A rental firm wants a reception robot that survives trade fairs, showrooms and hotel lobbies. Picture a wheeled machine about table height with a touch screen for a head. It finds its own way by laser, greets people, turns its face to them, shows clips and takes video calls. No arms, no tray, nothing to carry. Their units get bumped, go in and out of vans and are looked after by event crew, so a battery swap should take a couple of minutes with one hand tool, and the electronics must be reachable with the head left on. Mid-priced, 300 a year.

It should stay under 1.15 m tall however the head is tilted, turn on the spot inside a 500 mm circle, head included, and weigh under 35 kg so two people can lift it. The screen is 12 inch (268 x 146 mm glass), readable standing or seated. The head turns at least 40 degrees each way within a second and nods 10 each way, without nipping fingers. It drives at 0.7 m/s, climbs 1:12 ramps and crosses 8 mm floor strips. The stop button must halt it within 0.25 m, and it then has to hold on the ramp. It must notice a stair edge or a shin in front of it. It runs 9 hours on 24 V at a mean 40 W. The firm's docks have two spring contacts 70 mm apart, 75 mm above the floor. Indoor use, dust and carpet. No screw heads visible from the front or side.

We're a small robot builder: a few fitters with hand tools, local job shops for parts. There's money for a handful of simple moulds, and each must open in one straight pull.

---

## What the brief loads

I plan for 27 kg, or 265 N, as an estimate until the first build is weighed.

- **Ramp, 1:12:** 265 / 12 = 22 N along the slope.
- **Floor strip, 8 mm:** a 50 mm castor needs a push of 18.3 / 17 = 1.08 times its load.
- **Stop:** 0.25 m from 0.7 m/s needs at least 0.98 m/s², or 26 N on the level and 48 N down the ramp.
- **Energy:** 9 h x 40 W = 360 Wh.
- **Shape:** a tall head on a small base tips easily, so the heavy things go low.

## Choosing the layout

| Question | Chosen | Alternative, and why it loses |
|---|---|---|
| Drive wheels | In the middle of a 415 mm base, four castors round them | 100 mm further back, the front would sweep a 615 mm circle |
| Wheel mounting | Each on its own sprung arm | Fixed to the plate, they would hang 123 x 155 / 278 x 1/12 = 5.7 mm clear at the foot of a ramp |
| Pan drive | Motor beside a hollow shaft | A motor in line fills the bore that the head's cables need |
| Tilt drive | Motor below the shaft, toothed belt | In line, it would reach 60 + 102 = 162 mm from the middle, into the ear plate at 161 mm |
| Tilt axis | 18 mm from the middle of the head's widest ring | Through the ears, 15 degrees of tilt would shift that middle by 10 mm instead of 5, most of the 12 mm gap at the collar |

The laser looks out through a 23 mm slot round the base. Four hollow tabs bridge it, hiding the standoffs and the cables that cross it. Each tab blinds about 25 degrees, which leaves about 260 degrees clear.

## Keeping the tyres on the floor

Each arm trails from a 12 mm shaft 90 mm ahead of the axle and 45 mm above the floor. The spring is squeezed from 63 to 44 mm and gives 23 N. Through the lever of 138 / 90 that is 35 N at the tyre, and the drive's own weight makes it about 53 N. Padded stops allow 10 mm up and 8 mm down, more than the ramp's 5.7 mm. The arms share a fixed shaft but swing separately, so a bump under one tyre leaves the other its load.

A trailing arm turns drive force into grip: a push F adds F x 45 / 90 to the tyres. The front castors carry about 89 N. With that relief, the strip takes about 74 N, against 86 N of grip at a friction of 0.6. That is 2.6 N m a wheel, and the gearmotors are rated at 3 N m and peak at 6. In reverse the effect turns round and grip falls to about 49 N.

The spring-applied brakes give 2 x 0.06 x 30 / 0.07 = 51 N. Braking forwards also eases the tyres, so at a friction of 0.6 they skid at 49 N, just before the brakes slip.

## A neck that turns and carries cables

The hollow shaft, with a 22 mm bore, runs in two 30 x 47 x 9 bearings 45 mm apart. A 33 N push at the top of the head loads the upper one with about 280 N, which is light for its size. A 60-tooth acetal gear stays still, and the motor walks a 20-tooth steel pinion round it. An eccentric flange sets the backlash. Head and frame, about 5 kg at 0.13 m, need 0.44 N m to reach 60 deg/s in 0.2 s; the drive is rated at 1.5 N m.

The tilting head is estimated at 3.1 kg. Even 30 mm out of balance it would ask for 0.9 N m, against 2 N m rated, so the motor holds it without a brake; with the power off it may sink as far as its padded stops. Padded pins stop both axes 3 degrees past the controller's range. A shutter hangs on the tilt shaft and covers the front of the neck's slot.

## Materials and processes at 300 a year

| Pieces | Material | Process and what it asks |
|---|---|---|
| Base plate, 8 mm | Steel | Laser, tap; about 6 kg of useful low weight |
| Decks, neck plate, screen carrier, trays | Aluminium sheet; battery tray galvanised steel | Laser and bend, inner radius one thickness |
| Posts | Aluminium profile | Saw and tap |
| Swing arms, head frame | Aluminium | Mill |
| Hubs, shafts, bearing seat | Steel, aluminium | Turn, bearing seats in one chucking |
| Pan gears | Acetal, steel | Turn and hob |
| Skirt, two bands, light ring, two head shells | ABS; ring in polycarbonate | Six moulds; drafted walls, side holes drilled later |
| Body halves | ABS | Vacuum form and trim; too large to spend an injection mould on |
| Ears, back cap, hatch | Nylon | Powder printing; snap fingers need no tool |
| Ribs, clips | ABS sheet | Laser, then bond into the halves |

Motors, wheels, castors, bearings, belt, battery, scanner, screen, computers and sensors are bought.

## Seeing edges and shins

Four drop sensors look down through the slot and meet the floor 397 mm ahead or behind and 185 mm aside. The skirt floats on four rubber mounts with 3.3 mm of give. Two switches behind its front feel a hit from ahead; about 15 N should trip them. Five sonars back up the laser.

## Cables

Leads cross the laser's height inside the tabs, through 23 x 18 mm ways, and pass the base plate through 19 mm grommets, so finished leads go through with their plugs on. Three cables of 6, 4.5 and 3 mm twist in the hollow shaft. Two of them go on to the face in loops round the tilt shaft, and a lead from the head's board twists along its axis.

## Assembly and service

1. Castors, springs and both drives go under the base plate, the battery tray on top.
2. The sensor deck, with scanner and bands, is built on the bench and screwed on from below.
3. Upper deck, posts, boards and rear panel follow, then the pan module and tilt frame.
4. Carrier, screen and face go on before the head shells, ears and cap close over them.
5. The front body half hooks behind the posts; skirt, rear half and battery come last.

Two screws open the battery hatch. Two others free the rear half, with no lead on it, and bare the fuses, control board and wheel driver.

## Check against the brief

- **Height:** met, about 1,010 mm of 1,150 with the head tilted forward.
- **Turning circle:** met, about 450 mm of 500 over the ears with the head turned.
- **Mass:** met on the 27 kg estimate, against 35; the larger base and pack below must still be added; to be weighed.
- **Screen:** met, 268 x 146 mm, its middle 846 mm up, leaning back 20 to 50 degrees. From 1 m away, eyes 1.2 m up (seated) and 1.6 m (standing) are about 20 and 37 degrees above it.
- **Head motion:** met, 45 and 15 degrees each way; 40 degrees of pan takes about 0.9 s.
- **Fingers:** not shown. The collar is laid out to stay 12 mm clear in every pose, but ISO 13854 asks for 25 mm for a finger. It must be cut back until it leaves that much; then to be tested.
- **Speed and ramp:** met, 573 deg/s on a 140 mm wheel is 0.7 m/s; the climb takes 0.8 N m a wheel.
- **Floor strips:** met forwards on paper, to be tested. **Missed in reverse**, so it must cross them forwards: the controller must see to that, if the firm agrees.
- **Stop and hold:** on the level about 0.14 m plus the brakes' closing time, estimated at 0.17 m in all; to be tested. **Missed down the ramp:** 6.6 J / (49 - 22 N) = 0.25 m before the closing time is added, so it must descend more slowly. At 0.6 m/s it is 4.9 J / 27 N = 0.18 m; whether that speed will do is still to be asked. The hold is met, at twice the ramp's pull.
- **Stair edge and shins:** to be tested. A hit from behind trips no switch, so the back of the skirt must get two of its own.
- **Run time:** 24 V x 15 Ah / 40 W = 9.0 h, which a new pack reaches only if it gives its full charge; to be tested. There is no reserve for ageing, so a 20 Ah pack must take this one's place: 24 V x 20 Ah / 40 W = 12 h, or 9 h with a quarter of its charge gone. Its room in the tray is to be worked out.
- **Dock:** met, contacts 70 mm apart and 75 mm up. The dock's springs push on the skirt, so it is to be tested that they don't trip the new rear switches.
- **Battery swap:** two screws and a plug, one hex key; the time is to be tested.
- **Electronics with the head on:** met in the body; the navigation computer needs the front half off too, two more screws. Met in the head too: its own board and computer need the right shell off, which takes an ear, the back cap and five screws, but the head itself stays on its neck.
- **Hidden screws:** met; those of the hatch, rear half and rear panel face backwards, the rest sit underneath or under covers.
- **Vans and lifting:** not shown. There are no grips, and the skirt hangs on rubber, so two grips must be added to the frame and a van ride tried.
- **Way-finding, clips and calls:** laser, camera, four microphones and two speakers are drawn; to be tested with the software.
- **Dust and carpet:** to be tested; carpet drag isn't in these sums.
- **Moulds:** met, six with straight pulls, besides two simple forms for the body halves.
- **Price:** not costed; parts, moulds and labour must be added up before release.

The main weakness is tipping. With the wheels held, about 20 N at the top of the head lifts the rear castors, and 265 x 0.123 / 0.99 = 33 N is sure to topple it forward, 12 % of its weight. Sideways, the castors stand only 54 mm out, so 159 x 0.054 / 0.99 = 9 N at the head starts it leaning on its springs: one arm meets its stop at 2.2 degrees, the other near 6. Hangers and skirt towers leave no room for a wider castor track. The controller must limit acceleration and slow down in bends. That doesn't help against a visitor's shove, so the base must grow towards the 500 mm circle and carry its castors further out on all sides. How far, and whether the head must also come lower, has to be worked out and tried with pushes at the head; skirt, bands and base plate grow with it.

I haven't drawn these changes yet: the model that follows still has the small base, the 15 Ah pack, switches only in front, the 12 mm collar gap and no grips. I won't release it before all five are changed.

design.py (build123d, millimetres) builds the pieces and their assembly, and ends with product, the parts list, where each made piece names the folder of its shop programs. Its other words: bodies: what moves as one, the first standing still; joins: how the copies of a body hold; joints: a tree, each at 0 in the pose drawn; stops: copies that meet at the end of a range; couples: gears, screws, belts and cables; followers: pushed along until they touch; rolls: how it runs on the floor; springs: their two ends; cables: drawn only; order: each copy with the way it comes from, and how far; show: about six seconds of the product at work; along: threaded on before the wire is fixed; yearly: how many are made in a year; spec: the ratings, loads, sizes and flows of such a product; drives: what moves each axis. Part 1 of 4:

FILE: design.py
"""Screen-head reception robot: two driven wheels on sprung arms, a laser scanner in the base, a skirt that is its bumper, a head that pans and tilts.

The robot faces -x and its left side is -y. Bearings ("az") run round from the front toward the left.
"""

import math
from functools import cache

from build123d import *


# ---- Standards
PITCH = {3: 0.5, 4: 0.7, 5: 0.8, 6: 1, 8: 1.25, 10: 1.5}  # metric coarse
CORE = {3: 2.5, 4: 3.3, 5: 4.2, 6: 5, 8: 6.8, 10: 8.5}  # tap drills
CLEAR = {3: 3.4, 4: 4.5, 5: 5.5, 6: 6.6, 8: 9, 10: 11}  # clearance holes
SINK = {3: 6.8, 5: 11.3, 10: 22.6}  # countersinks for ISO 10642
LEAD = 0.4  # lead-in chamfer of seats and spigots
TIGHT, SLIP = 0.01, 0.03  # the grip of a k5 bearing seat, or of a dowel in steel; the play of a sliding eye
PRESS = 0.02  # the grip of a dowel in aluminium
CLINCH_HOLE = 5.4  # for self-clinching nuts M4
UP, DOWN = (Align.CENTER, Align.CENTER, Align.MIN), (Align.CENTER, Align.CENTER, Align.MAX)


def polar(r, az):
    """The place at radius r and bearing az."""
    return -r * math.cos(math.radians(az)), -r * math.sin(math.radians(az))


def circle_of(d, count, start=0):
    """Evenly spaced places on a circle of diameter d."""
    return [(d / 2 * math.cos(a), d / 2 * math.sin(a)) for a in (math.radians(start + 360 * k / count) for k in range(count))]


def corners(x, y, at=(0, 0)):
    """Four places, x and y to each side of a middle."""
    return [(at[0] + i * x, at[1] + j * y) for i in (-1, 1) for j in (-1, 1)]


# ---- Covers of the base
WALL = 3  # large mouldings and formed halves
THIN = 2.5  # floors, flanges and small mouldings
SKIRT_Z, SKIRT_TOP = 20, 105.5
SKIRT_R, SKIRT_TOP_R, SKIRT_CORNER = 197, 202.5, 10
BAND_Z, RING_Z, SLOT_Z, SLOT_TOP, BODY_Z = 107, 187.5, 199.5, 222.5, 256
BAND_R, BAND_TOP_R = 207.5, 206  # lower band, at its foot and its top
BAND_LEDGE_R = 170  # inner edge of its flange
RING_R = 207
RING_INNER_R, LED_R, LED_AZ = 195, 197, 145  # its inner wall carries the light strip
LINER_R, LINER_HOLE = 202.8, 84
UPPER_R, UPPER_TOP_R = 203.5, 204.5  # upper band, at the foot of its tabs and at its top
UPPER_HOLE = 110
TAB_AZ = (42, 138, 222, 318)
TAB_W, TAB_TOP_W, TAB_BLEND = 71, 82, 5
TAB_BACK_R = 172  # each tab is a hollow pod round a standoff
POD_R, POD_SCREW, POD_HOLE = 186, -20, 13  # radius, its screw's offset along the band, and the hole round its standoff
WAY, WAY_R, WAY_AZ, WAY_WALL = (23, 18), 185.5, 6.4, 1.5  # its cable way passes an XT60 plug beside the other leads: size, place, and the collar that covers the deck's edge
PLATE_GROMMET = (25, 19, 30)  # hole, bore and flange: plugs and lugs pass it
COVER_HOLE = 5  # wide clearance for M4 in the large mouldings
RIB_AZ, RIB_T, RIB_RISE = (15, 75, 105, 165, 195, 255, 285, 345), 1.8, 5  # ribs that centre the body
SONAR_AZ, SONAR_Z, SONAR_D, SONAR_L = (30, 150, 210, 330), 118, 13, 16
LOW_SONAR_Z = 80  # a black one in the skirt looks straight ahead
CONTACT_AZ, CONTACT_Z = (170, 190), 75  # docking contacts
TOWERS, TOWER_D, TOWER_DRAFT = corners(127, 111), 14, 1  # the skirt hangs on four hollow towers
MOUNT_D, MOUNT_H, MOUNT_PLATE, MOUNT_STUD, MOUNT_THREAD = 10, 15, 1, 8, 4  # a rubber mount on each lets it give: about 15 N trips a switch
BUMPER_AZ, BUMPER_R, LEVER_SWING = 32, 193, 6.8  # the hinge of each switch's lever
BAND_SCREWS = circle_of(362, 4)
HATCH_W, HATCH_FLARE, HATCH_TOP, HATCH_R, HATCH_GAP = 166, 5, 179, 8, 0.5  # the battery's hatch at the back of the lower band
DROP_AZ, DROP_WINDOW = (25, 155, 205, 335), (179, 200, 12)  # the drop sensors look out through the scanner's slot: window from, to and width

# ---- Body: height, half depth, half width and middle of each oval
BODY_ROWS = [(244, 204.5, 204.5, 0), (290, 199.5, 199.5, 0), (340, 191, 191, 0), (390, 179.5, 179.5, 0), (440, 166, 166, 0), (490, 151, 151, 0),
             (530, 139, 139.5, 0), (565, 131, 133.5, 0), (595, 128.5, 134, 0), (625, 130, 139.5, 0), (655, 134.5, 147.5, -1), (685, 139, 160.5, -4.5), (722, 144, 178, -8)]
SCOOP = [(-136, 621), (-111, 646), (-54, 722)]  # bevel of the collar's front, seen from the side
SCOOP_EDGE = 6  # a formed sheet wants a round edge here
ARM = [(0, 619), (-24, 613), (-38, 600), (-43, 580), (-38, 545), (-33, 500), (-29, 460), (-19, 428),
       (0, 418), (20, 426), (36, 446), (46, 475), (51, 510), (49, 550), (41, 590), (24, 612)]  # an arm stands in relief on each side
ARM_RISE, ARM_BEVEL, ARM_BLEND = 4, 8, 8
SEAM = 0.2  # the body is formed in two halves, whose trimmed edges stand back so far from a seam down each side
STRIP_W, STRIP_T, STRIP_Z, STRIP_TOP, BOND = 24, 2, 272, 695, 0.1  # a strip behind each seam, and the glue's gap
SEAM_CLIP_Z, SEAM_CLIP_L, SEAM_CLIP_W = (395, 660), 45, 9  # clips hold the rear half on the strips
NECKLINE_Z, NECKLINE_R = 643, 241  # the collar's front edge, seen from the front; it stays 12 clear of the head in every pose, so that no finger is pinched
NAPE_Z, NAPE_R = 694, 720  # its rear edge dips for the same gap
COLLAR_Z, COLLAR_FLAT, COLLAR_R = 710, 130, 100  # the rim falls away at the sides
POCKET_X, POCKET_Z, POCKET_W, POCKET_H, POCKET_R, POCKET_DRAFT = 106, 532, 128, 76, 12, 12  # recess of the rear panel
WINDOW_W, WINDOW_H, WINDOW_R = 84, 46, 7
PANEL_W, PANEL_H, PANEL_T, PANEL_SCREW_Z = 116, 64, 2, 24
SWITCH_Y, JACK_AT, RELEASE_AT, VENTS = -29, (29, -10), (29, 10), corners(14.5, 19, (-14.5, 0))  # main switch, charging socket and brake release
BODY_RIB_T, FOOT_RIB_Z, FOOT_RIB_R, WAIST_RIB_R = 5, 264, 176, 94  # ribs bonded into the halves
FOOT_SCREWS, FOOT_ARM = [(40, -135), (40, 135)], (-70, 170)  # behind the seam, where a driver reaches them; the root of their arms
WAIST_RIB_Z, WAIST_BARB, WAIST_PLAY = 583.5, 2.5, 0.3  # the waist ribs slide between the posts, clear of the neck plate
HOOK_L, HOOK_W, HOOK_BARB = 45, 6, 1.5  # the rear half snaps to the front one

# ---- Head, measured from the middle of its face: x to the left, y up the face, z out of it
LEAN = 35
AXIS_X, TILT_Z = -14, 830  # pan and tilt axes cross here
FACE_OUT, FACE_DROP = 49, 15  # from the axes to the middle of the face
RIM_R, FACE_R, FACE_T = 174, 171, 3
HEAD_WIDEST, HEAD_DEEP = 66, 227  # depth of the widest ring, and of the back pole
CROWN, CROWN_AT = 28, 132  # the rings climb toward the crown: how far, and at what depth
CHEEK_SLIM, CHEEK_OVER = 7, 170  # the sides are flattened so much, over that depth
SCREEN_W, SCREEN_H = 268, 146
EAR_Y, EAR_Z, EAR_D, EAR_X, EAR_T = 15, -103, 116, 194.5, 2.5
BOSS_X, BOSS_R, BOSS_DRAFT, BOSS_BLEND = 189, 54.5, 5, 20
SOUND_HOLE, EAR_SCREW_PCD, FINGER_HOLE = 44, 80, 10
FINGER_W, FINGER_T, CAP_FINGER_L, CAP_FINGER_T = 8, 3.2, 26, 3.6  # spring fingers of ears and back cap
BACK_DEEP, BACK_D, BACK_H, BACK_SNAP_D, BACK_CONE = 218, 124, 8, 96, 1.5  # round cap at the back of the head
LINK_R, LINK, LINK_SCREW = 54.5, (30, 9, 4), 10  # under it two links screw the shells together
PRY_W, PRY_H, PRY_DEEP, PRY_OPEN = 12, 0.8, 6, 3.5  # the cap's notch for a blade, open where the rim is thin
SNAP_BARB, SNAP_IN, SNAP_OUT, LEDGE_R = 0.7, 20, 30, 165.5  # a barb goes in and lets go over so many degrees; the face's ledge
LIP = 3  # the head is moulded in two shells, which lap at a seam over the crown
NECK_SLOT_L, NECK_SLOT_W = 184, 62
SHUTTER_R, SHUTTER_W, SHUTTER_ARC, SHUTTER_KNEE = 174, 70, (11, 32), (70, 26)  # it keeps fingers out of that slot; degrees forward of straight down
CAMERA_Y, MIC_Y, MIC_PITCH = 112, -112, 30
PAN_RANGE, TILT_RANGE = 45, 15

# ---- Chassis, all
PLATE_Z, PLATE_T, PLATE_R = 103, 8, 196  # its edge is the skirt's stop
NOTCH_X, NOTCH_Y, ARM_NOTCH = 73, 134, (-40, 28, 95)  # room for the wheels; for the arms, from x to x and in to y
LOWER_STANDOFF, UPPER_STANDOFF, DECK_T, DECK_R = 70, 45, 4, 199
DECK_Z = PLATE_Z + PLATE_T + LOWER_STANDOFF
UPPER_DECK_Z = DECK_Z + DECK_T + UPPER_STANDOFF
NECK_Z, NECK_T, NECK_R = 590, 6, 112
POST, POST_Y = 20, 50  # 20 x 20 profile with 6 mm slots
POSTS = corners(45, POST_Y, (AXIS_X, 0))
POST_L = NECK_Z - UPPER_DECK_Z - DECK_T
CASTORS, CASTOR_H, CASTOR_D, CASTOR_TRAIL, CASTOR_SWING = corners(139, 54), 70, 50, 16, 90  # as far ahead and behind as they can swing in the skirt
CASTOR_POST_D, CASTOR_STEM = 28, 15
DROP_R, DROP_Z, DROP_DIP, DROP_DEEP, DROP_SCREW = 177, 235, 42, 12, 11  # a drop sensor's face; it sees the floor 397 ahead and 185 aside, outside the tyre's track
BRACKET_T, BRACKET_W, BRACKET_HEEL, BRACKET_SCREWS = 3, 32, 133, [(141, -9), (141, 9)]
MOTOR_CABLES = [(-100, -20), (-100, 20)]
CONTACT_CABLE = (88, -98)
BATTERY_X, BATTERY, BATTERY_SOCKET, BATTERY_PLAY = 35, (220, 120, 62), (-36, 44), 0.5
STRAP_T, STRAP_W, STRAP_FOOT, TRAY_LIP = 1.5, 30, 80, 26
STRAP_SCREWS = corners(62, 72, (28, 0))
LUG_X, LUG_W, LUG_Z = 170, 16, 132  # the hatch is screwed to two lugs of the battery's tray
FOAM, FOAM_SQUEEZE, FOAM_Z = (18, 30, 5), 1.4, 127  # a pad on the tray's lip presses the battery against a stop on the hatch
DRIVER_X, DRIVER = 85, (64, 84, 30)
DRIVER_SCREWS = corners(22, 48, (DRIVER_X, 0))
BOARD_T, BOARD_STANDOFF = 1.6, 10
CONTROL_Z, CONTROL, CONTROL_STANDOFF = 372, (116, 140), 20
CONTROL_HOLES = corners(POST_Y, 62)
SCANNER_D, SCANNER_H, SCANNER_SCREWS = 76, 41, circle_of(56, 4, 45)
FAN, FAN_H, FAN_SCREWS = 60, 15, corners(25, 25)
TRAY_Z, TRAY_W, TRAY_H, TRAY_T, TRAY_FLANGE = 365, 130, 180, 2, 16
TRAY_SCREWS, COMPUTER_SCREWS, COMPUTER = corners(POST_Y, 74), corners(30, 56), (120, 100, 40)
UPPER_DECK_R, UPPER_DECK_ARM = 152, 20

# ---- Wheel drives, measured from the axle on the left arm's inner face, y up and z outward
# Each arm swings by itself, against its own spring and stops, so that a bump under one tyre leaves the other its load.
# The arms trail: driving presses the tyres down, so that they push the castors over a 10 mm sill, and braking eases them, so that they skid at about 2 m/s2, before the rear castors lift at 3.
WHEEL_D, WHEEL_W, TRACK, WHEEL_WEB = 140, 36, 310, 6
AXLE_Z = WHEEL_D / 2
ARM_Y, ARM_T, ARM_BOSS, ARM_EYE, ARM_CORNER = 106, 28, 25, 13, 8.5
PIVOT, PIVOT_D, PIVOT_THREAD, PIVOT_PLAY = (-90, -ARM_BOSS), 12, 15, 0.25
BUSH_D, BUSH_L, BUSH_FLANGE, BUSH_RIM = 14, 9, 20, 1
HANGER_W, HANGER_T, HANGER_TOE, HANGER_SCREW, HANGER_THREAD = 40, 15, 12, 12, 15  # two blocks under the base plate hold the pivot shaft
TAIL_LOW, TAIL_HIGH, TAIL_END, TAIL_HOLE = -19, -7, 63, 13
SPRING_X, SPRING_POCKET, SPRING_SEAT = 48, 25, 4
SPRING_D, SPRING_WIRE, SPRING_COILS, SPRING_FREE = 24, 1.8, 8, 63  # 23 N: with their own weight the drive wheels bear 106 N, and the castors the rest
STOP_POST_X, STOP_POST_D, STOP_POST_L, STOP_BOLT, STOP_BOLT_L = 47, 18, 22, 8, 50  # a pad at each end of a shoulder screw stops the wheel, 10 up and 8 down
PAD_D, PAD_T, STOP_WASHER, PIVOT_WASHER = 16, 5, (24, 8.4, 2), (18, 6.4, 1.6)
WHEEL_BEARING, ARM_LIP = (20, 32, 7), 28  # 6804
GEARBOX_PILOT, WHEEL_SPACER = 3, 4
WHEEL_BEARING_Z = [GEARBOX_PILOT + WHEEL_SPACER, GEARBOX_PILOT + 2 * WHEEL_SPACER + WHEEL_BEARING[2]]
WHEEL_SEAT = WHEEL_BEARING_Z[1] + WHEEL_BEARING[2]
GEARBOX, GEARBOX_FLANGE, GEARBOX_SCREWS, DRIVE_L = 42, 6, circle_of(50, 4, 45), 103  # 42 mm square flange
DRIVE_SHAFT, DRIVE_SHAFT_L, KEY, KEY_L, KEY_Z = 12, 26, 4, 16, 16  # DIN 6885 key
HUB_Z, HUB_FLANGE_Z, HUB_FLANGE_T, HUB_D, HUB_PILOT, WHEEL_SCREWS = 3.5, 29.5, 6.5, 50, 22, circle_of(38, 4, 45)
WEB_Z = HUB_FLANGE_Z + HUB_FLANGE_T
SPRING_Z = AXLE_Z + TAIL_HIGH - SPRING_SEAT
SPRING_L = PLATE_Z - SPRING_Z

# ---- Pan, all
FLANGE_Z, FLANGE_D, FLANGE_T, FLANGE_SPIGOT, FLANGE_BORE, SPIGOT_H = NECK_Z + NECK_T, 100, 8, 60, 42, 4
FLANGE_SCREWS, SEAT_SCREWS = circle_of(85, 6, 30), circle_of(53, 6)
PAN_BEARING, PAN_SPACER = (30, 47, 9), 36  # 6906
SEAT_Z, SEAT_D, SEAT_LID, SEAT_HOLE = FLANGE_Z + FLANGE_T, 54, 16, 35
PAN_BEARING_Z = [SEAT_Z + SPIGOT_H, SEAT_Z + SPIGOT_H + PAN_BEARING[2] + PAN_SPACER]
SHOULDER_Z = PAN_BEARING_Z[1] + PAN_BEARING[2]
GEAR_Z = SHOULDER_Z + SEAT_LID
MODULE, GEAR_TEETH, PINION_TEETH, BACKLASH = 1, 60, 20, 0.08
GEAR_W, GEAR_BORE, GEAR_PCD, PINION_W, PINION_HUB, PINION_L = 10, 38, 46, 12, 16, 21
GEAR_SCREWS = circle_of(GEAR_PCD, 4, -90)[:3]
PAN_CENTRES = MODULE * (GEAR_TEETH + PINION_TEETH) / 2
SHAFT_BORE, SHAFT_FLANGE_D, SHAFT_FLANGE_T, SHAFT_SCREWS = 22, 56, 6, corners(11, 19)
FLOOR_Z, FLOOR_T, FLOOR_W = 699, 10, 100
ECCENTRIC, ECCENTRIC_D, ECCENTRIC_T, ECCENTRIC_PILOT, ECCENTRIC_PCD = 0.5, 52, 4, 38, 45
ECCENTRIC_DEEP, ECCENTRIC_POCKET, PAN_MOTOR_DROP = 9.5, 33, 6
SERVO_D, SERVO_L, SERVO_BOSS, SERVO_SHAFT, SERVO_SHAFT_L, SERVO_FLAT = 32, 82, 16, 6, 22, 2.5
SERVO_SCREWS, ENCODER_D, ENCODER_L = circle_of(26, 4, 45), 24, 20
STOP_D, STOP_L, BUFFER_D, OVERRUN = 5, 20, 7, 3  # padded pins stop pan and tilt so many degrees past the controller's range
ANVIL_L, ANVIL_DEEP, PAN_BUFFER = 24, 10, 4  # two hardened pins stand in the seat, through the gear
SET_SCREW = 4

# ---- Tilt, measured from the axis on a cheek's outer face, y up and z outward
CHEEK_T, CHEEK_W, CHEEK_WINDOW = 10, 60, 34
CHEEK_FOOT = FLOOR_Z + FLOOR_T / 2 - TILT_Z
CHEEK_SCREW, CHEEK_DOWEL, DOWEL_D = 22, 10, 4
TILT_BEARING = (12, 28, 8)  # 6001
CAP_D, CAP_T, CAP_BORE, CAP_SCREWS = 44, 3, 23, circle_of(36, 3, 90)
TILT_SHOULDER, SLEEVE_D, SLEEVE_PLAY = 18, 24, 0.5  # the shutter hangs on the shaft
SHUTTER_ARM, SHUTTER_FOOT, TENON, TAIL_Y = 8, 36, 12, 30  # its arm's tail lies on the carrier
TILT_COLLAR, TILT_ARM_X, TILT_ARM_T, TILT_ARM_R, TILT_ARM_FOOT, TILT_ARM_SCREW = 16, 38.5, 10, 12, 56, 18  # the arms lie between the cheeks, so the belt comes off the shaft's end
BELT_PITCH, BELT_W, BELT_BACK, SMALL_TEETH, LARGE_TEETH, BELT_CENTRES = 3, 9, 1.3, 20, 50, 58.2  # HTD 3M, 225 long
PULLEY_Z, PULLEY_HUB, PULLEY_W, PIN_D, PIN_L = 6.5, 7.5, 10, 3, 24
SLIDE_TOP, SLIDE_H, SLIDE_T, SLIDE_SCREWS = 17.5, 40, 6, corners(23, 10)
SLIDE_SLACK, SLIDE_TAUT = 6, 2  # the motor comes in far enough for the belt to pass its pulley's flange
BLOCK_Y, BLOCK_H, BLOCK_T, BLOCK_SCREW, PUSH_X = -30, 8, 9, 12, 25
TILT_STOP_R, TILT_BUFFER = 26, 9  # a padded pin in a slot of each arm
HEAD_BOARD, HEAD_BOARD_Y, HEAD_BOARD_HOLES = (56, 68), -BELT_CENTRES - 19, corners(23, 29)

# ---- Inside the head, measured from the face
PANEL, TAPE = (282, 168, 6), 0.1  # LCD module behind its touch glass; the face is taped to its frame, so that each shell comes off alone
LCD_SCREWS, LCD_BOSS = corners(120, 65), 3
CARRIER_T, CARRIER_X, CARRIER_ROOT, CARRIER_EAR_R = 3, 164, 40, 47
CARRIER_Z = -FACE_T - PANEL[2] - LCD_BOSS
CARRIER_BACK = CARRIER_Z - CARRIER_T
CARRIER_EDGE = [(130, 80), (30, 132)], [(130, -80), (68, -124)]  # corners of its upper and lower edge
SPEAKER, SPEAKER_HOLE, SPEAKER_SCREWS, SPEAKER_STANDOFF = 52, 46, corners(21, 21), 17  # a foam ring seals each speaker to its ear's boss
PLAYER_Y, PLAYER, PLAYER_SCREWS = -66, (88, 56, 18), corners(36, 32)  # display computer
CAMERA_SCREW, MIC_SCREW, LENS_D = 14, 58, 14

# ---- A cable tie on the right rear post and clips on the cheeks
TIE_Z, TIE_W, TIE_T = 522, 3.6, 1.1
CLIP_OUT, CLIP_BORE, CLIP_W, LOOM_Z = 10, 6, 8, 726

# ---- The bumper's V3 microswitches
MICRO_L = 27.8  # body length
MICRO_H = 15.9  # body height
MICRO_T = 10.3  # body thickness
MICRO_HOLE = 3.1  # mounting holes
MICRO_HX = 22.2  # holes' distance along the body
MICRO_HY = 10.3  # holes' distance across the body
MICRO_PLUNGER = 6.3  # plunger's place along the body, from its middle
MICRO_FREE = 10.75  # plunger's top above the body's middle, free
MICRO_TAB = 4.8  # width of the push-on terminals
MICRO_TAB_T = 0.5  # terminals' thickness
MICRO_TAB_L = 8  # terminals' length
MICRO_HINGE = -11.5  # lever's hinge along the body, from its middle
MICRO_TILT = 6.89  # lever's slope when free
MICRO_LEVER = 26  # lever's length from its hinge to its tip or to the roller's axis
MICRO_ROLLER = 0  # roller's diameter, 0 for a plain lever

# ---- Plugs on the two boards: where pin rows lie, from each board's middle
CONTROL_PLUGS = {"battery": (-30, -58), "wheel power": (14, -58), "wheel bus": (32, -63), "left brake": (26, -51), "right brake": (38, -51),
                 "computer": (-52, -48), "light": (-53, -34), "contacts": (-51, -18), "socket": (-51, -2),
                 "sonar 2": (-53, 14), "drop 2": (-53, 26), "drop 1": (-53, 38), "sonar 1": (-53, 50),
                 "sonar 3": (53, 14), "drop 3": (53, 26), "drop 4": (53, 38), "sonar 4": (53, 50), "sonar 5": (53, 2), "bumpers": (53, -12), "release": (52, -30),
                 "switch": (-32, 62), "stop": (-12, 63), "head": (12, 63), "screen": (33, 63)}
HEAD_PLUGS = {"loom": (0, -28), "pan": (-23, 11), "tilt": (-23, -11), "player": (0, 28)}


# ======== Sketches and features that many pieces share

def section(points):
    """Half a section for a revolve about z, from (radius, z) corners."""
    with BuildSketch(Plane.XZ) as sketch:
        Polygon(*points, align=None)
    return sketch.sketch


def pair(x, y=0):
    return [(-x, y), (x, y)]


def steps(*rows):
    """The corners of a row of diameters (d, from z, to z), each with a lead-in at its free edges."""
    points = []
    for k, (d, z0, z1) in enumerate(rows):
        r, before, after = d / 2, k and rows[k - 1][0], k + 1 < len(rows) and rows[k + 1][0]
        points += [(r - LEAD, z0), (r, z0 + LEAD)] if d > before else [(r, z0)]
        points += [(r, z1 - LEAD), (r - LEAD, z1)] if d > after else [(r, z1)]
    return points


def bore(*rows):
    """The corners of a row of bores, with a lead-in at both mouths."""
    points = [(d / 2, z) for d, *ends in rows for z in ends]
    (r0, z0), (r1, z1) = points[0], points[-1]
    return ([(r0 + LEAD, z0), (r0, z0 + LEAD)] if r0 else points[:1]) + points[1:-1] + ([(r1, z1 - LEAD), (r1 + LEAD, z1)] if r1 else points[-1:])


def turned(outside, inside=None):
    """The half section between an outside and a bore, both listed upward."""
    return section(outside + (inside or [(0, outside[0][1]), (0, outside[-1][1])])[::-1])


def oval(half_x, half_y, plane):
    """An ellipse as one smooth closed curve that starts on +x."""
    points = [plane.from_local_coords((half_x * x, half_y * y)) for x, y in circle_of(2, 32)]
    return Face(Wire([Edge.make_spline(points, periodic=True, parameters=list(range(33)))]))


def bent(line, thickness, plane):
    """The section of a bent sheet whose middle follows the line; the inner radius is one thickness."""
    points = [Vector(point) for point in line]
    lefts = [(b - a).normalized().rotate(Axis.Z, 90) * thickness / 2 for a, b in zip(points, points[1:])]
    mitres = [lefts[0], *[(a + b) / (1 + a.normalized().dot(b.normalized())) for a, b in zip(lefts, lefts[1:])], lefts[-1]]
    with BuildSketch(plane) as sketch:
        Polygon(*[p - m for p, m in zip(points, mitres)], *[p + m for p, m in zip(points, mitres)][::-1], align=None)
        for point, mitre, a, b in zip(points[1:], mitres[1:], lefts, lefts[1:]):
            inward = mitre * math.copysign(1, a.cross(b).Z)
            fillet(sketch.vertices().sort_by_distance(point + inward)[0], thickness)
            fillet(sketch.vertices().sort_by_distance(point - inward)[0], 2 * thickness)
    return sketch.sketch


def gear_outline(teeth):
    """Involute teeth of 20 degrees, the first on +x."""
    pitch = MODULE * teeth / 2
    base, root, tip = pitch * math.cos(math.radians(20)), pitch - 1.25 * MODULE, pitch + MODULE
    involute = lambda r: math.tan(a := math.acos(min(base / r, 1))) - a
    half = lambda r: (math.pi * MODULE / 2 - BACKLASH) / (2 * pitch) + involute(pitch) - involute(r)
    with BuildSketch() as sketch:
        with BuildLine():
            for k in range(teeth):
                at = lambda r, side, k=k: (r * math.cos(a := 2 * math.pi * k / teeth + side * half(r)), r * math.sin(a))
                start = max(base, root)
                for side in (-1, 1):
                    ThreePointArc(at(start, side), at(pitch, side), at(tip, side))
                    if start > root:
                        Line(at(root, side), at(start, side))
                Line(at(tip, -1), at(tip, 1))
                Line(at(root, 1), at(root, -1, k + 1))
        make_face()
    return sketch.sketch


def drills(d, places, depth=400):
    """Holes down from z = 0 at each place, to be subtracted."""
    return [Solid.make_cylinder(d / 2, depth, Plane((*place, -depth))) for place in places]


def tapped(size, places, depth):
    """Blind tapped holes down from z = 0, with their tap drill three pitches deeper."""
    return drills(size, places, depth) + drills(CORE[size], places, depth + 3 * PITCH[size])


def on(plane, tools):
    """Those holes, entering at a face."""
    return [plane.location * tool for tool in tools]


def top(z):
    return Plane.XY.offset(z)


def underside(z):
    """Mirror-symmetric hole patterns keep their places on it."""
    return Plane((0, 0, z), x_dir=(1, 0, 0), z_dir=(0, 0, -1))


def radial(r, az, z):
    """A face that looks outward at bearing az, its y upward."""
    return Plane((*polar(r, az), z), x_dir=(*polar(1, az + 90), 0), z_dir=(*polar(1, az), 0))


def in_pods(offset, r=POD_R):
    """One place in each of the four pods, so far along the band from its middle."""
    return [tuple(radial(r, az, 0).from_local_coords((offset, 0)))[:2] for az in TAB_AZ]


# ======== Covers of the base

def skirt_radius(z):
    return SKIRT_R + (SKIRT_TOP_R - SKIRT_R) * (z - SKIRT_Z) / (SKIRT_TOP - SKIRT_Z)


def skirt_section(inset=0):
    """The skirt's outside, or the room so far inside it."""
    with BuildSketch(Plane.XZ) as sketch:
        Polygon((0, SKIRT_Z + inset), (skirt_radius(SKIRT_Z + inset) - inset, SKIRT_Z + inset), (SKIRT_TOP_R - inset, SKIRT_TOP), (0, SKIRT_TOP), align=None)
        fillet(sketch.vertices().group_by(Axis.Y)[0].sort_by(Axis.X)[-1], SKIRT_CORNER - inset)
    return sketch.sketch


def tower(d, tip, foot):
    """A drafted tower from its foot to a tip of diameter d."""
    wide = d / 2 + abs(tip - foot) * math.tan(math.radians(TOWER_DRAFT))
    return Solid.make_cone(wide, d / 2, abs(tip - foot), Plane((0, 0, foot), z_dir=(0, 0, tip - foot)))


SKIRT_SLOPE = math.degrees(math.atan2(SKIRT_TOP_R - SKIRT_R, SKIRT_TOP - SKIRT_Z))


def on_skirt(az, z):
    return radial(skirt_radius(z), az, z).location * Rot(SKIRT_SLOPE, 0, 0)


CONTACTS, LOW_SONAR = [on_skirt(az, CONTACT_Z) for az in CONTACT_AZ], radial(skirt_radius(LOW_SONAR_Z), 0, LOW_SONAR_Z).location
SKIRT_HOLES = [*[(at, CLEAR[5]) for at in CONTACTS], (LOW_SONAR, SONAR_D)]
TOWER_TOP, BUMPER_STROKE = PLATE_Z - MOUNT_H, skirt_radius(PLATE_Z) - WALL - PLATE_R


def castor_ways():
    """Drafted openings in which the castors swing."""
    return [Pos(place) * tower(CASTOR_SWING, SKIRT_Z - 1, SKIRT_Z + 2 * SKIRT_CORNER) for place in CASTORS]


@cache
def make_skirt(drilled=True):
    with BuildPart() as skirt:
        revolve(skirt_section(), Axis.Z)
        revolve(skirt_section(WALL), Axis.Z, mode=Mode.SUBTRACT)
        with Locations(*TOWERS):
            add(tower(TOWER_D, TOWER_TOP, SKIRT_Z + 1))
            add(tower(TOWER_D - 2 * THIN, TOWER_TOP - THIN, SKIRT_Z - 1), mode=Mode.SUBTRACT)
        add(on(top(SKIRT_TOP), drills(COVER_HOLE, TOWERS)) + castor_ways(), mode=Mode.SUBTRACT)
        with BuildSketch(top(SKIRT_Z - 1)), Locations((0, -TRACK / 2), (0, TRACK / 2)):  # openings for the wheels
            RectangleRounded(WHEEL_D - 6, WHEEL_W + 10, 10)
        extrude(amount=SKIRT_CORNER - WALL, mode=Mode.SUBTRACT)
        if drilled:
            add([place * Solid.make_cylinder(d / 2, 12, top(-6)) for place, d in SKIRT_HOLES], mode=Mode.SUBTRACT)
    return skirt.part


def band_radius(z):
    return BAND_R + (BAND_TOP_R - BAND_R) * (z - BAND_Z) / (RING_Z - BAND_Z)


SONARS = [radial(band_radius(SONAR_Z), az, SONAR_Z).location for az in SONAR_AZ]
POD_HOLES = [(POD_HOLE, in_pods(0)), (COVER_HOLE, in_pods(POD_SCREW))]


def cable_ways(more=0, outward=0):
    """The cable way of each pod, so much wider all round, and drawn out so far toward the rim."""
    with BuildSketch() as ways:
        with Locations(*[Location(polar(WAY_R + outward / 2, az + WAY_AZ), az + WAY_AZ + 90) for az in TAB_AZ]):
            RectangleRounded(WAY[0] + 2 * more, WAY[1] + 2 * more + outward, 6 + more)
    return ways.sketch


def hatch_way(gap=0):
    """The room of the hatch, less a gap: a drafted notch that is open below."""
    half, high = HATCH_W / 2 - gap, HATCH_TOP - gap
    with BuildPart() as way:
        with BuildSketch(Plane.YZ.offset(BATTERY_X)) as outline:
            Polygon((-half - HATCH_FLARE, BAND_Z - 1), (half + HATCH_FLARE, BAND_Z - 1), (half, high), (-half, high), align=None)
            fillet(outline.vertices().group_by(Axis.Y)[-1], HATCH_R - gap)
        extrude(amount=BAND_R)
    return way.part


@cache
def make_lower_band(drilled=True):
    under = RING_Z - THIN
    with BuildPart() as band:
        revolve(section([(BAND_R - WALL, BAND_Z), (BAND_R, BAND_Z), (BAND_TOP_R, RING_Z), (BAND_LEDGE_R, RING_Z), (BAND_LEDGE_R, under),
                         (BAND_TOP_R - WALL - 1.5, under), (BAND_TOP_R - WALL, under - 1.5)]), Axis.Z)
        add(hatch_way(), mode=Mode.SUBTRACT)
        with Locations(*in_pods(POD_SCREW)):  # sleeves that bear the pod screws' clamp
            add(tower(COVER_HOLE + 4, SLOT_Z - THIN, RING_Z - 1))
            add(tower(COVER_HOLE, SLOT_Z, under - 1), mode=Mode.SUBTRACT)
        extrude(Pos(0, 0, under) * cable_ways(WAY_WALL), -DECK_T - 1, taper=TOWER_DRAFT)  # collars through the sensor deck
        extrude(Pos(0, 0, under) * cable_ways(), -DECK_T - 1, taper=-TOWER_DRAFT, mode=Mode.SUBTRACT)
        extrude(Pos(0, 0, under) * cable_ways(), THIN, mode=Mode.SUBTRACT)
        for d, places in [POD_HOLES[0], (COVER_HOLE, BAND_SCREWS)]:
            add(on(top(RING_Z), drills(d, places, THIN)), mode=Mode.SUBTRACT)
        if drilled:
            add([place * Solid.make_cylinder(SONAR_D / 2, 12, top(-6)) for place in SONARS], mode=Mode.SUBTRACT)
    return band.part


LUGS, LUG_SCREWS = Plane.YZ.offset(LUG_X), pair(STRAP_FOOT - LUG_W / 2, LUG_Z)
FOAM_SEAT = Plane((BATTERY_X - BATTERY[0] / 2 - FOAM[2] + FOAM_SQUEEZE, 0, FOAM_Z), x_dir=(0, 0, 1), z_dir=(1, 0, 0))
BATTERY_STOP = Plane((BATTERY_X + BATTERY[0] / 2, 0, FOAM_Z), x_dir=(0, 0, 1), z_dir=(1, 0, 0))


@cache
def make_battery_hatch():
    outside = [(BAND_R, BAND_Z), (BAND_TOP_R, RING_Z)]
    with BuildPart() as hatch:
        revolve(turned(outside, [(r - WALL, z) for r, z in outside]), Axis.Z)
        with Locations(LUGS), Locations(*LUG_SCREWS):
            Cylinder(7, BAND_R - LUG_X, align=UP)
        with Locations(BATTERY_STOP):  # the battery's stop, on a web
            Box(*FOAM[:2], WALL, align=UP)
            Box(4, FOAM[1], BAND_R - BATTERY_STOP.origin.X, align=UP)
        revolve(turned(outside), Axis.Z, mode=Mode.INTERSECT)
        add(hatch_way(HATCH_GAP), mode=Mode.INTERSECT)
        add(on(LUGS.offset(50), drills(COVER_HOLE, LUG_SCREWS, 50) + drills(9, LUG_SCREWS, 50 - WALL)), mode=Mode.SUBTRACT)
    return hatch.part


@cache
def make_light_ring():
    floor, rim = RING_Z + THIN, SLOT_Z - THIN
    with BuildPart() as ring:
        revolve(section([(RING_INNER_R, RING_Z), (RING_R, RING_Z), (RING_R - 0.3, SLOT_Z), (RING_R - WALL, SLOT_Z), (RING_R - WALL - 0.3, floor),
                         (LED_R + 0.15, floor), (LED_R, rim), (RING_INNER_R + 0.2, rim)]), Axis.Z)
        with BuildSketch(radial(RING_INNER_R - 1, LED_AZ, floor)):  # notch for the light strip's lead
            Polygon((-2.5, 0.5), (2.5, 0.5), (3.5, 8), (-3.5, 8), align=None)
        extrude(amount=4, mode=Mode.SUBTRACT)
    return ring.part


@cache
def make_slot_liner():
    with BuildSketch() as outline:
        Circle(LINER_R)
        add(cable_ways(), mode=Mode.SUBTRACT)
    return plate(outline.sketch, THIN, [*POD_HOLES, (LINER_HOLE, [(0, 0)])])


def upper_radius(z):
    return UPPER_R + (UPPER_TOP_R - UPPER_R) * (z - SLOT_Z) / (BODY_Z - SLOT_Z)


@cache
def upper_band_body(inset=0):
    """The upper band with its four tabs as a solid, or the room so far inside it."""
    floor, sole, rim = SLOT_TOP + inset, SLOT_Z + inset, BODY_Z + inset
    half, wide = TAB_W / 2 - inset, TAB_TOP_W / 2 - inset
    with BuildPart() as body:
        with BuildSketch(radial(0, 0, 0)) as front:
            Polygon((-half, sole), (half, sole), (wide, floor), (wide + 20, floor), (wide + 20, floor + 1), (-wide - 20, floor + 1), (-wide - 20, floor), (-wide, floor), align=None)
            fillet([v for v in front.vertices() if abs(abs(v.X) - wide) < 0.01], TAB_BLEND + inset)
        tab = extrude(amount=BAND_R + 10, mode=Mode.PRIVATE)
        revolve(section([(0, floor), (BAND_R + 10, floor), (BAND_R + 10, rim), (0, rim)]), Axis.Z)
        add([tab.rotate(Axis.Z, az) for az in TAB_AZ])
        revolve(section([(0, floor), (TAB_BACK_R + inset, floor), (TAB_BACK_R + inset + 1, sole), (upper_radius(sole) - inset, sole), (upper_radius(rim) - inset, rim), (0, rim)]), Axis.Z, mode=Mode.INTERSECT)
    return body.part


@cache
def make_upper_band():
    floor, rib_top, rib_r = SLOT_TOP + THIN, BODY_Z + RIB_RISE, body_row(BODY_Z + RIB_RISE)[1] - WALL - 0.4
    with BuildPart() as band:
        add(upper_band_body())
        add(upper_band_body(THIN), mode=Mode.SUBTRACT)
        with BuildPart(mode=Mode.PRIVATE) as rib:
            with BuildSketch(Plane.XZ):
                Polygon((rib_r - 14, floor - 1), (upper_radius(floor) - 1, floor - 1), (upper_radius(floor) - 1.2, BODY_Z - 1), (rib_r + 0.1, BODY_Z - 1), (rib_r, rib_top), (rib_r - 4, rib_top), align=None)
            extrude(amount=RIB_T, both=True)
            with BuildSketch(Plane.YZ):
                Polygon((-RIB_T / 2 - 0.1, floor - 1), (RIB_T / 2 + 0.1, floor - 1), (RIB_T / 2 - 0.35, rib_top), (0.35 - RIB_T / 2, rib_top), align=None)
            extrude(amount=BAND_R, mode=Mode.INTERSECT)
        add([rib.part.rotate(Axis.Z, az) for az in RIB_AZ])
        for d, places in [*POD_HOLES, (UPPER_HOLE, [(0, 0)])]:
            add(on(top(floor + 1), drills(d, places)), mode=Mode.SUBTRACT)
        extrude(Pos(0, 0, SLOT_Z) * cable_ways(), THIN, mode=Mode.SUBTRACT)
        start, end, wide = DROP_WINDOW
        with BuildSketch(top(floor)):
            with Locations(*[Location(polar((start + end) / 2, az), az) for az in DROP_AZ]):
                RectangleRounded(end - start, wide, 3)
        extrude(amount=-THIN, mode=Mode.SUBTRACT)
    return band.part


# ======== Body

def body_row(z):
    """The oval at any height: the parabola through the three nearest rows."""
    near = sorted(BODY_ROWS, key=lambda row: abs(row[0] - z))[:3]
    weights = [math.prod((z - b[0]) / (a[0] - b[0]) for b in near if b is not a) for a in near]
    return [sum(w * row[k] for w, row in zip(weights, near)) for k in range(4)]


@cache
def body_loft(inset=0):
    ovals = []
    for z, deep, wide, middle in BODY_ROWS:
        below, above = body_row(z - 1), body_row(z + 1)
        less = [inset * math.hypot(1, (above[k] - below[k]) / 2) for k in (1, 2)]
        ovals.append(oval(deep - less[0], wide - less[1], Plane((middle, 0, z))))
    with BuildPart() as body:
        loft(ovals)
    return body.part


def flank(x, z):
    """How far the body's side, without its arm, stands from the middle."""
    _, deep, wide, middle = body_row(z)
    return wide * math.sqrt(1 - ((x - middle) / deep) ** 2)


def under_flank(x, z, deep):
    """The place so deep under the body's right side, square to its skin."""
    return Vector(x, flank(x, z), z) - Vector(flank(x - 8, z) - flank(x + 8, z), 16, flank(x, z - 8) - flank(x, z + 8)).normalized() * deep


@cache
def body_with_arms(inset=0):
    """The body with both arms in relief, or the room so far inside it."""
    outline, rings = Edge.make_spline([(x, 0, z) for x, z in ARM], periodic=True), []
    for rise in (-ARM_RISE / 2, 1.5 * ARM_RISE):  # the bevel runs from a ring under the skin to one above the arm
        spread = ARM_BEVEL * (0.5 - rise / ARM_RISE) - inset / 4
        points = [outline.position_at(k / 32) + outline.tangent_at(k / 32).rotate(Axis.Y, 90) * spread for k in range(32)]
        rings.append(Wire([Edge.make_spline([under_flank(x, z, inset - rise) for x, _, z in points], periodic=True, parameters=list(range(33)))]))
    middle = outline.bounding_box().center()
    with BuildPart() as body:
        add(Solid.make_loft([Vertex(middle + (0, 40, 0)), *rings, Vertex(middle + (0, 400, 0))], ruled=True))
        add(body_loft(inset - ARM_RISE), mode=Mode.INTERSECT)
        mirror(about=Plane.XZ)
        add(body_loft(inset))
        fillet([e for e in body.edges() if abs(e.center().Y) > 100 and abs(e.center().Z - middle.Z) < 120 and e.length > 30], ARM_BLEND)
    return body.part


@cache
def body_front(inset=0):
    """The body with the collar's bevel, or the room so far inside it."""
    with BuildPart() as body:
        add(body_with_arms(inset))
        with BuildSketch(Plane.XZ):
            arc = Edge.make_three_point_arc(*SCOOP)
            with Locations(Location(arc.arc_center, 90)):
                Circle(arc.radius + inset)
        extrude(amount=BAND_R, both=True, mode=Mode.SUBTRACT)
        fillet([e for e in body.faces().filter_by(GeomType.CYLINDER)[0].edges() if e.geom_type == GeomType.BSPLINE], SCOOP_EDGE - inset)
    return body.part


@cache
def body_rear(inset=0):
    """The body with the rear panel's recess, or the room so far inside it."""
    reach, floor = 70, POCKET_X - inset
    flare = reach * math.tan(math.radians(POCKET_DRAFT))
    with BuildPart() as body:
        add(body_with_arms(inset))
        with BuildPart(mode=Mode.SUBTRACT) as pocket:
            for x, more in ((floor, inset * 0.8), (floor + reach, inset * 0.8 + flare)):
                with BuildSketch(radial(x, 180, POCKET_Z)):
                    RectangleRounded(POCKET_W + 2 * more, POCKET_H + 2 * more, POCKET_R + more)
            loft()
            fillet(pocket.faces().sort_by(Axis.X)[0].edges(), 2 + inset)
        skin = body.faces().sort_by(SortBy.AREA)[-1]
        fillet([e for e in skin.edges() if abs(e.center().Z - POCKET_Z) < POCKET_H and e.center().X > floor - 10 and e.length < 200 and abs(e.position_at(0).Y) + abs(e.position_at(1).Y) > 1], 6 - inset)
    return body.part


def collar_outline(side):
    """What stays of the front (-1) or rear (1) half, seen along x."""
    low, r = (NAPE_Z, NAPE_R) if side > 0 else (NECKLINE_Z, NECKLINE_R)
    far = COLLAR_FLAT + COLLAR_R * math.sin(math.radians(35)), COLLAR_Z - COLLAR_R * (1 - math.cos(math.radians(35)))
    with BuildSketch(Plane.YZ.offset(side * SEAM)) as sketch:
        with BuildLine():
            Polyline((0, BODY_Z + SEAM / 2), (BAND_R + 10, BODY_Z + SEAM / 2), (BAND_R + 10, far[1]), far)
            RadiusArc(far, (COLLAR_FLAT, COLLAR_Z), -COLLAR_R)
            Line((COLLAR_FLAT, COLLAR_Z), (0, COLLAR_Z))
            mirror(about=Plane.YZ)
        make_face()
        with Locations(Location((0, low + r), 90)):
            Circle(r, mode=Mode.SUBTRACT)
    return sketch.sketch


@cache
def make_front_half():
    with BuildPart() as half:
        add(body_front())
        extrude(collar_outline(-1), BAND_R, dir=(-1, 0, 0), mode=Mode.INTERSECT)
        add(body_front(WALL), mode=Mode.SUBTRACT)
    return half.part


REAR_PANEL = radial(POCKET_X, 180, POCKET_Z)
PANEL_SCREWS, COVER_SCREWS, HEAD_ROOM = corners(POST_Y, PANEL_SCREW_Z), pair(POST_Y), 9  # the panel stays on the frame when the rear half comes off


@cache
def make_rear_half():
    with BuildPart() as half:
        add(body_rear())
        extrude(collar_outline(1), BAND_R, dir=(1, 0, 0), mode=Mode.INTERSECT)
        add(body_rear(WALL), mode=Mode.SUBTRACT)
        with BuildSketch(REAR_PANEL.offset(1)):
            RectangleRounded(WINDOW_W, WINDOW_H, WINDOW_R)
            for d, places in ((HEAD_ROOM, PANEL_SCREWS), (CLEAR[5], COVER_SCREWS)):
                with Locations(*places):
                    Circle(d / 2)
        extrude(amount=-WALL - 2, mode=Mode.SUBTRACT)
    return half.part


@cache
def make_right_seam_strip():
    """Half of its width is bonded into the front half; the rear half laps the rest."""
    with BuildPart() as strip:
        add(body_with_arms(WALL + BOND))
        with Locations((0, BAND_R, STRIP_Z)):
            Box(STRIP_W, 2 * BAND_R - 20, STRIP_TOP - STRIP_Z, align=UP, mode=Mode.INTERSECT)
        add(body_with_arms(WALL + BOND + STRIP_T), mode=Mode.SUBTRACT)
    return strip.part


@cache
def make_left_seam_strip():
    with BuildPart() as strip:
        add(make_right_seam_strip())
        mirror(about=Plane.XZ, mode=Mode.REPLACE)
    return strip.part


def seam_frame(z, side=1):
    """On the inside of the wall at a seam, with y square to the wall."""
    (_, y, _), (_, out, up) = body_loft(WALL + BOND).find_intersection_points(Axis((0, BAND_R, z), (0, -1, 0)))[0]
    return Plane((0, side * y, z), x_dir=(1, 0, 0), z_dir=(0, -up, side * out))


@cache
def seam_clip(z):
    """It is bonded edge-on into the rear half, and its finger slides in behind the seam's strip."""
    (_, deep, wide, middle), root = body_row(z), STRIP_W / 2 + 1
    r = (deep - WALL) ** 2 / (wide - WALL) / seam_frame(z).y_dir.Y
    finger = -STRIP_T - BOND - (root - middle) ** 2 / (2 * r)
    with BuildPart() as clip:
        with BuildSketch():
            with Locations((middle, -r)):
                Circle(r)
            Polygon((0, finger - SEAM_CLIP_W + 3), (SEAM_CLIP_L, finger - SEAM_CLIP_W - 6), (SEAM_CLIP_L, 1), (root, 1), (root, finger), (5, finger), (0, finger - 2), align=None, mode=Mode.INTERSECT)
        extrude(amount=BODY_RIB_T)
    return clip.part


def make_lower_seam_clip():
    return seam_clip(SEAM_CLIP_Z[0])


def make_upper_seam_clip():
    return seam_clip(SEAM_CLIP_Z[1])


def rib_outline(z, inner_r):
    """Half a ring toward -x that just fits the body."""
    boxes = [Face(body_loft(WALL).intersect(top(h)).faces()[0].outer_wire()).bounding_box() for h in (z, z + BODY_RIB_T)]
    deep, wide = (min(getattr(box.size, axis) for box in boxes) / 2 - BOND for axis in "XY")
    with BuildSketch() as sketch:
        Circle(deep) if abs(deep - wide) < 0.05 else Ellipse(deep, wide)
        Circle(inner_r, mode=Mode.SUBTRACT)
        with Locations((-0.3, 0)):
            Rectangle(BAND_R, 2 * BAND_R, align=(Align.MAX, Align.CENTER), mode=Mode.INTERSECT)
    return sketch.sketch


HOOK_Y = FOOT_RIB_R - 0.3


@cache
def make_front_foot_rib():
    with BuildPart() as rib:
        with BuildSketch() as outline:
            add(rib_outline(FOOT_RIB_Z, FOOT_RIB_R))
            for x, y in FOOT_SCREWS:  # long arms, which give so that the half stands on the band
                SlotCenterPoint(((x + FOOT_ARM[0]) / 2, (y + math.copysign(FOOT_ARM[1], y)) / 2), (x, y), 20)
            for side in (-1, 1):  # a hook that bends inward; it goes in over 12 degrees and lets go over 45
                Polygon(*[(x, side * (HOOK_Y + y)) for x, y in [(-50, -HOOK_W - 2), (0, -HOOK_W - 2), (HOOK_L + 12, -HOOK_W), (HOOK_L + 12, -0.5), (HOOK_L + 2.5, HOOK_BARB), (HOOK_L + HOOK_BARB - 0.2, HOOK_BARB),
                                                                (HOOK_L - 0.3, -0.1), (-0.3, -0.1), (-0.3, 4), (-50, 4)]][::side], align=None)
            fillet([v for v in outline.vertices() if FOOT_ARM[0] < v.X < -HOOK_W and abs(abs(v.Y) - HOOK_Y + HOOK_W + 2) < 0.01], 2)
            with Locations(*FOOT_SCREWS):
                Circle(COVER_HOLE / 2, mode=Mode.SUBTRACT)
        extrude(amount=BODY_RIB_T)
    return rib.part

@cache
def make_rear_foot_rib():
    with BuildPart() as rib:
        with BuildSketch():
            add(rib_outline(FOOT_RIB_Z, FOOT_RIB_R), rotation=180)
            Rectangle(2 * HOOK_L, 2 * HOOK_Y + 0.2, mode=Mode.SUBTRACT)
            with Locations((HOOK_L - 0.2, 0)):  # notches for the hooks
                Rectangle(22, 2 * HOOK_Y + 5, align=(Align.MIN, Align.CENTER), mode=Mode.SUBTRACT)
        extrude(amount=BODY_RIB_T)
    return rib.part


TONGUE_Y = POST_Y - POST / 2 - WAIST_PLAY


@cache
def make_front_waist_rib():
    catch, y = POSTS[0][0] + POST / 2 + 0.05, TONGUE_Y
    with BuildPart() as rib:
        with BuildSketch():
            add(rib_outline(WAIST_RIB_Z, WAIST_RIB_R))
            for side in (-1, 1):  # a hook catches square behind each front post, and is pinched free from the open back; a stop stands before the post
                hook = [(-WAIST_RIB_R, y - HOOK_W), (catch + 14, y - HOOK_W + 1), (catch + 14, y - 2), (catch + 2, y + WAIST_BARB), (catch, y + WAIST_BARB), (catch, y), (-WAIST_RIB_R, y)]
                stop = [(-WAIST_RIB_R, y + 5), (catch - POST - 2 * WAIST_PLAY, y + 5), (catch - POST - 2 * WAIST_PLAY, y + POST), (-WAIST_RIB_R, y + POST)]
                for points in (hook, stop):
                    Polygon(*[(x, side * y) for x, y in points][::side], align=None)
        extrude(amount=BODY_RIB_T)
    return rib.part


@cache
def make_rear_waist_rib():
    tip, y = POSTS[-1][0] - 3, TONGUE_Y
    with BuildPart() as rib:
        with BuildSketch():
            add(rib_outline(WAIST_RIB_Z, WAIST_RIB_R), rotation=180)
            for side in (-1, 1):  # a tongue beside each rear post centres the collar on the head
                Polygon(*[(x, side * y) for x, y in [(tip, y - 8), (WAIST_RIB_R, y - 18), (WAIST_RIB_R, y), (tip + 6, y), (tip, y - 3)]][::side], align=None)
        extrude(amount=BODY_RIB_T)
    return rib.part


@cache
def make_rear_panel():
    with BuildPart() as panel:
        with BuildSketch():
            RectangleRounded(PANEL_W, PANEL_H, 7)
            Circle(22.3 / 2, mode=Mode.SUBTRACT)  # IEC 60947-5-1 hole for the stop button
            with Locations((SWITCH_Y, 0)):
                Rectangle(13, 19.2, mode=Mode.SUBTRACT)
            for at, d in ((JACK_AT, 8.2), (RELEASE_AT, 12.2)):
                with Locations(at):
                    Circle(d / 2, mode=Mode.SUBTRACT)
            with Locations(*PANEL_SCREWS):
                Circle(CLEAR[4] / 2, mode=Mode.SUBTRACT)
            with Locations(*COVER_SCREWS):
                Circle(CLINCH_HOLE / 2, mode=Mode.SUBTRACT)
            with Locations(*VENTS):
                SlotOverall(20, 3, mode=Mode.SUBTRACT)
        extrude(amount=PANEL_T)
    return panel.part


# ======== Head

TILT = Plane((AXIS_X, 0, TILT_Z), x_dir=(0, -1, 0), z_dir=(-math.cos(math.radians(LEAN)), 0, math.sin(math.radians(LEAN))))
FACE = TILT.location * Pos(0, -FACE_DROP, FACE_OUT)


def head_rise(deep):
    return CROWN * (1 - (1 - deep / CROWN_AT) ** 2)


def ear_face(x, side=1):
    """A face square to the ear's axis, its y up the face."""
    return Plane((side * x, EAR_Y, EAR_Z), x_dir=(0, 0, -side), z_dir=(side, 0, 0))


BACK = Plane((0, head_rise(BACK_DEEP), -BACK_DEEP), x_dir=(1, 0, 0), z_dir=(0, 0, -1))
BACK_SLOPE = math.tan(math.radians(BACK_CONE))
LINK_SEATS = [BACK.location * Rot(0, 0, turn) * Pos(0, LINK_R, (BACK_D / 2 - LINK_R) * BACK_SLOPE) * Rot(-BACK_CONE, 0, 0) for turn in (0, 180)]
FINGER_AZ = 30
EAR_SCREWS, EAR_FINGERS = circle_of(EAR_SCREW_PCD, 3, FINGER_AZ + 60), circle_of(EAR_SCREW_PCD, 3, FINGER_AZ)


@cache
def head_loft(inset=0):
    """An egg through rings parallel to the face."""
    long = HEAD_DEEP - HEAD_WIDEST
    wide = RIM_R / math.sqrt(1 - (HEAD_WIDEST / long) ** 2)
    ovals = []
    for angle in range(-27, 78, 8):
        deep = HEAD_WIDEST + (long - inset) * math.sin(math.radians(angle))
        r = (wide - inset) * math.cos(math.radians(angle))
        slim = CHEEK_SLIM * math.sin(math.pi * min(max(deep, 0) / CHEEK_OVER, 1)) ** 2
        ovals.append(oval(r - slim, r, Plane((0, head_rise(deep), -deep), x_dir=(-1, 0, 0))))
    with BuildPart() as egg:
        loft(ovals)
    return egg.part


@cache
def head_body(inset=0):
    """The egg with the left ear's boss blended in, or the room so far inside it."""
    slope, root, past = math.tan(math.radians(BOSS_DRAFT)), 100, 25
    with BuildPart() as body:
        add(head_loft(inset))
        add(Solid.make_cone(BOSS_R - inset + (BOSS_X - root) * slope, BOSS_R - inset - past * slope, BOSS_X + past - root, ear_face(root)))
        fillet([e for e in body.faces().filter_by(GeomType.CONE)[0].edges() if e.geom_type == GeomType.BSPLINE], BOSS_BLEND + inset)
        split(bisect_by=ear_face(BOSS_X - inset), keep=Keep.BOTTOM)
    return body.part


def behind(z):
    """All that lies beyond the shallow cone on which the back cap sits, moved by z."""
    return BACK.location * Solid.revolve(section([(0, z + BACK_D / 2 * BACK_SLOPE), (BACK_D, z - BACK_D / 2 * BACK_SLOPE), (BACK_D, 30), (0, 30)]).face(), 360, Axis.Z)


def neck_slot(more=0, deep=70):
    """The way for the pan column, straight down from the axes."""
    with BuildPart() as slot:
        with BuildSketch(Plane(FACE.inverse() * Pos(AXIS_X, 0, TILT_Z - 140))):
            SlotOverall(NECK_SLOT_L + 2 * more, NECK_SLOT_W + 2 * more)
        extrude(amount=-deep)
    return slot.part


@cache
def head_half():
    """The left half, reaching past the seam by the lip's height."""
    with BuildPart() as half:
        add(head_body())
        revolve(section([(0, -FACE_T), (FACE_R - 6, -FACE_T - 0.3), (FACE_R + 0.5, -FACE_T - 0.05), (FACE_R + 0.5, 0.1), (FACE_R + 20, -1.6), (FACE_R + 20, 20), (0, 20)]), Axis.Z, mode=Mode.SUBTRACT)  # rim and rebate
        add(behind(0), mode=Mode.SUBTRACT)
        with BuildPart(mode=Mode.SUBTRACT):
            add(head_body(WALL))
            revolve(section([(0, -FACE_T - THIN), (LEDGE_R, -FACE_T - THIN), (LEDGE_R + 20, -FACE_T - THIN - 1.5), (LEDGE_R + 20, 20), (0, 20)]), Axis.Z, mode=Mode.SUBTRACT)  # the face's ledge
            add(behind(-WALL), mode=Mode.SUBTRACT)
        Cylinder(LEDGE_R, 20, mode=Mode.SUBTRACT)
        add(on(BACK.offset(10), drills(BACK_SNAP_D, [(0, 0)], 20)), mode=Mode.SUBTRACT)
        add(neck_slot(), mode=Mode.SUBTRACT)
        split(bisect_by=Plane.YZ.offset(-LIP))
        with Locations(ear_face(0)), Locations(*EAR_SCREWS):
            add(tower(13, CARRIER_X, BOSS_X - 1))
            add(tower(8.5, CARRIER_X + THIN, BOSS_X + 1), mode=Mode.SUBTRACT)
        add(on(ear_face(BOSS_X + 1), drills(CLEAR[4], EAR_SCREWS, 30) + drills(SOUND_HOLE, [(0, 0)], 6) + drills(FINGER_HOLE, EAR_FINGERS, 6)), mode=Mode.SUBTRACT)
    return half.part


def lap(inset, x0, x1, short):
    """The strip along the seam, between x0 and x1, that lies more than inset under the skin, short of the face and the cap."""
    with BuildPart() as strip:
        add(head_loft(inset))
        with Locations(((x0 + x1) / 2, 0, -BACK_DEEP / 2)):
            Box(x1 - x0, 4 * RIM_R, BACK_DEEP - 2 * short, mode=Mode.INTERSECT)
    return strip.part


def link_holes():
    """Countersunk holes on both sides of the seam; each shell takes its own."""
    head = SINK[3] / 2 - CLEAR[3] / 2
    hole = Solid.revolve(turned([(CLEAR[3] / 2, -WALL - 1), (CLEAR[3] / 2, -head), (SINK[3] / 2 + 1, 1)]).face(), 360, Axis.Z)
    return [seat * Pos(place) * hole for seat in LINK_SEATS for place in pair(LINK_SCREW)]


@cache
def make_left_head_shell(drilled=True):
    with BuildPart() as shell:
        add(head_half())
        with BuildPart(mode=Mode.SUBTRACT):  # past the seam only the lip stays
            Box(2 * LIP, 4 * RIM_R, 4 * HEAD_DEEP, align=(Align.MAX, Align.CENTER, Align.CENTER))
            add(lap(1.7, -3 * LIP, 1, 11), mode=Mode.SUBTRACT)
        if drilled:
            add(link_holes(), mode=Mode.SUBTRACT)
    return shell.part


@cache
def make_right_head_shell(drilled=True):
    with BuildPart() as shell:
        add(head_half())
        split(bisect_by=Plane.YZ)
        add(lap(1.4, -LIP, LIP + 0.2, 10), mode=Mode.SUBTRACT)  # rebate for the lip
        mirror(about=Plane.YZ, mode=Mode.REPLACE)
        if drilled:
            add(link_holes(), mode=Mode.SUBTRACT)
    return shell.part


LINK_TAPS = [(3, pair(LINK_SCREW))]


@cache
def make_shell_link():
    with BuildSketch() as outline:
        SlotOverall(*LINK[:2])
    return plate(outline.sketch, LINK[2], [], LINK_TAPS)


def barb(r, catch, thickness):
    """The (radius, z) corners of a finger's tip, whose barb passes an edge at radius r and catches under z = catch."""
    crest = catch - SNAP_BARB / math.tan(math.radians(SNAP_OUT))
    tip = crest - 0.5 - (SNAP_BARB + 0.3) / math.tan(math.radians(SNAP_IN))
    return [(r - thickness, tip), (r - 0.3, tip), (r + SNAP_BARB, crest - 0.5), (r + SNAP_BARB, crest), (r, catch)]


FINGER_R = (EAR_SCREW_PCD + FINGER_T) / 2


@cache
def make_ear():
    face, under = EAR_X - BOSS_X, EAR_X - EAR_T - BOSS_X
    with BuildPart() as ear:
        revolve(turned([(EAR_D / 2, under), (EAR_D / 2, face)]), Axis.Z)
        fillet(ear.edges().group_by(Axis.Z)[-1], 1.5)
        revolve(turned([(5, -10), (SOUND_HOLE / 2 - 4, -3), (SOUND_HOLE / 2 - 4, under)]), Axis.Z)  # a plug before the speaker's cone turns the sound into the slit
        with BuildPart(mode=Mode.PRIVATE) as finger:  # it passes the shell and catches in the carrier
            extrude(section([*barb(FINGER_R, CARRIER_X - CARRIER_T - BOSS_X, FINGER_T), (FINGER_R, 0), (FINGER_R - FINGER_T, 0)]), FINGER_W / 2, both=True)
            with Locations((EAR_SCREW_PCD / 2, 0)):
                Cylinder(FINGER_HOLE / 2 + 2, under, align=UP)
                Cylinder(FINGER_HOLE / 2 - 0.2, 2, align=DOWN)
        with PolarLocations(0, 3, FINGER_AZ):
            add(finger.part)
    return ear.part
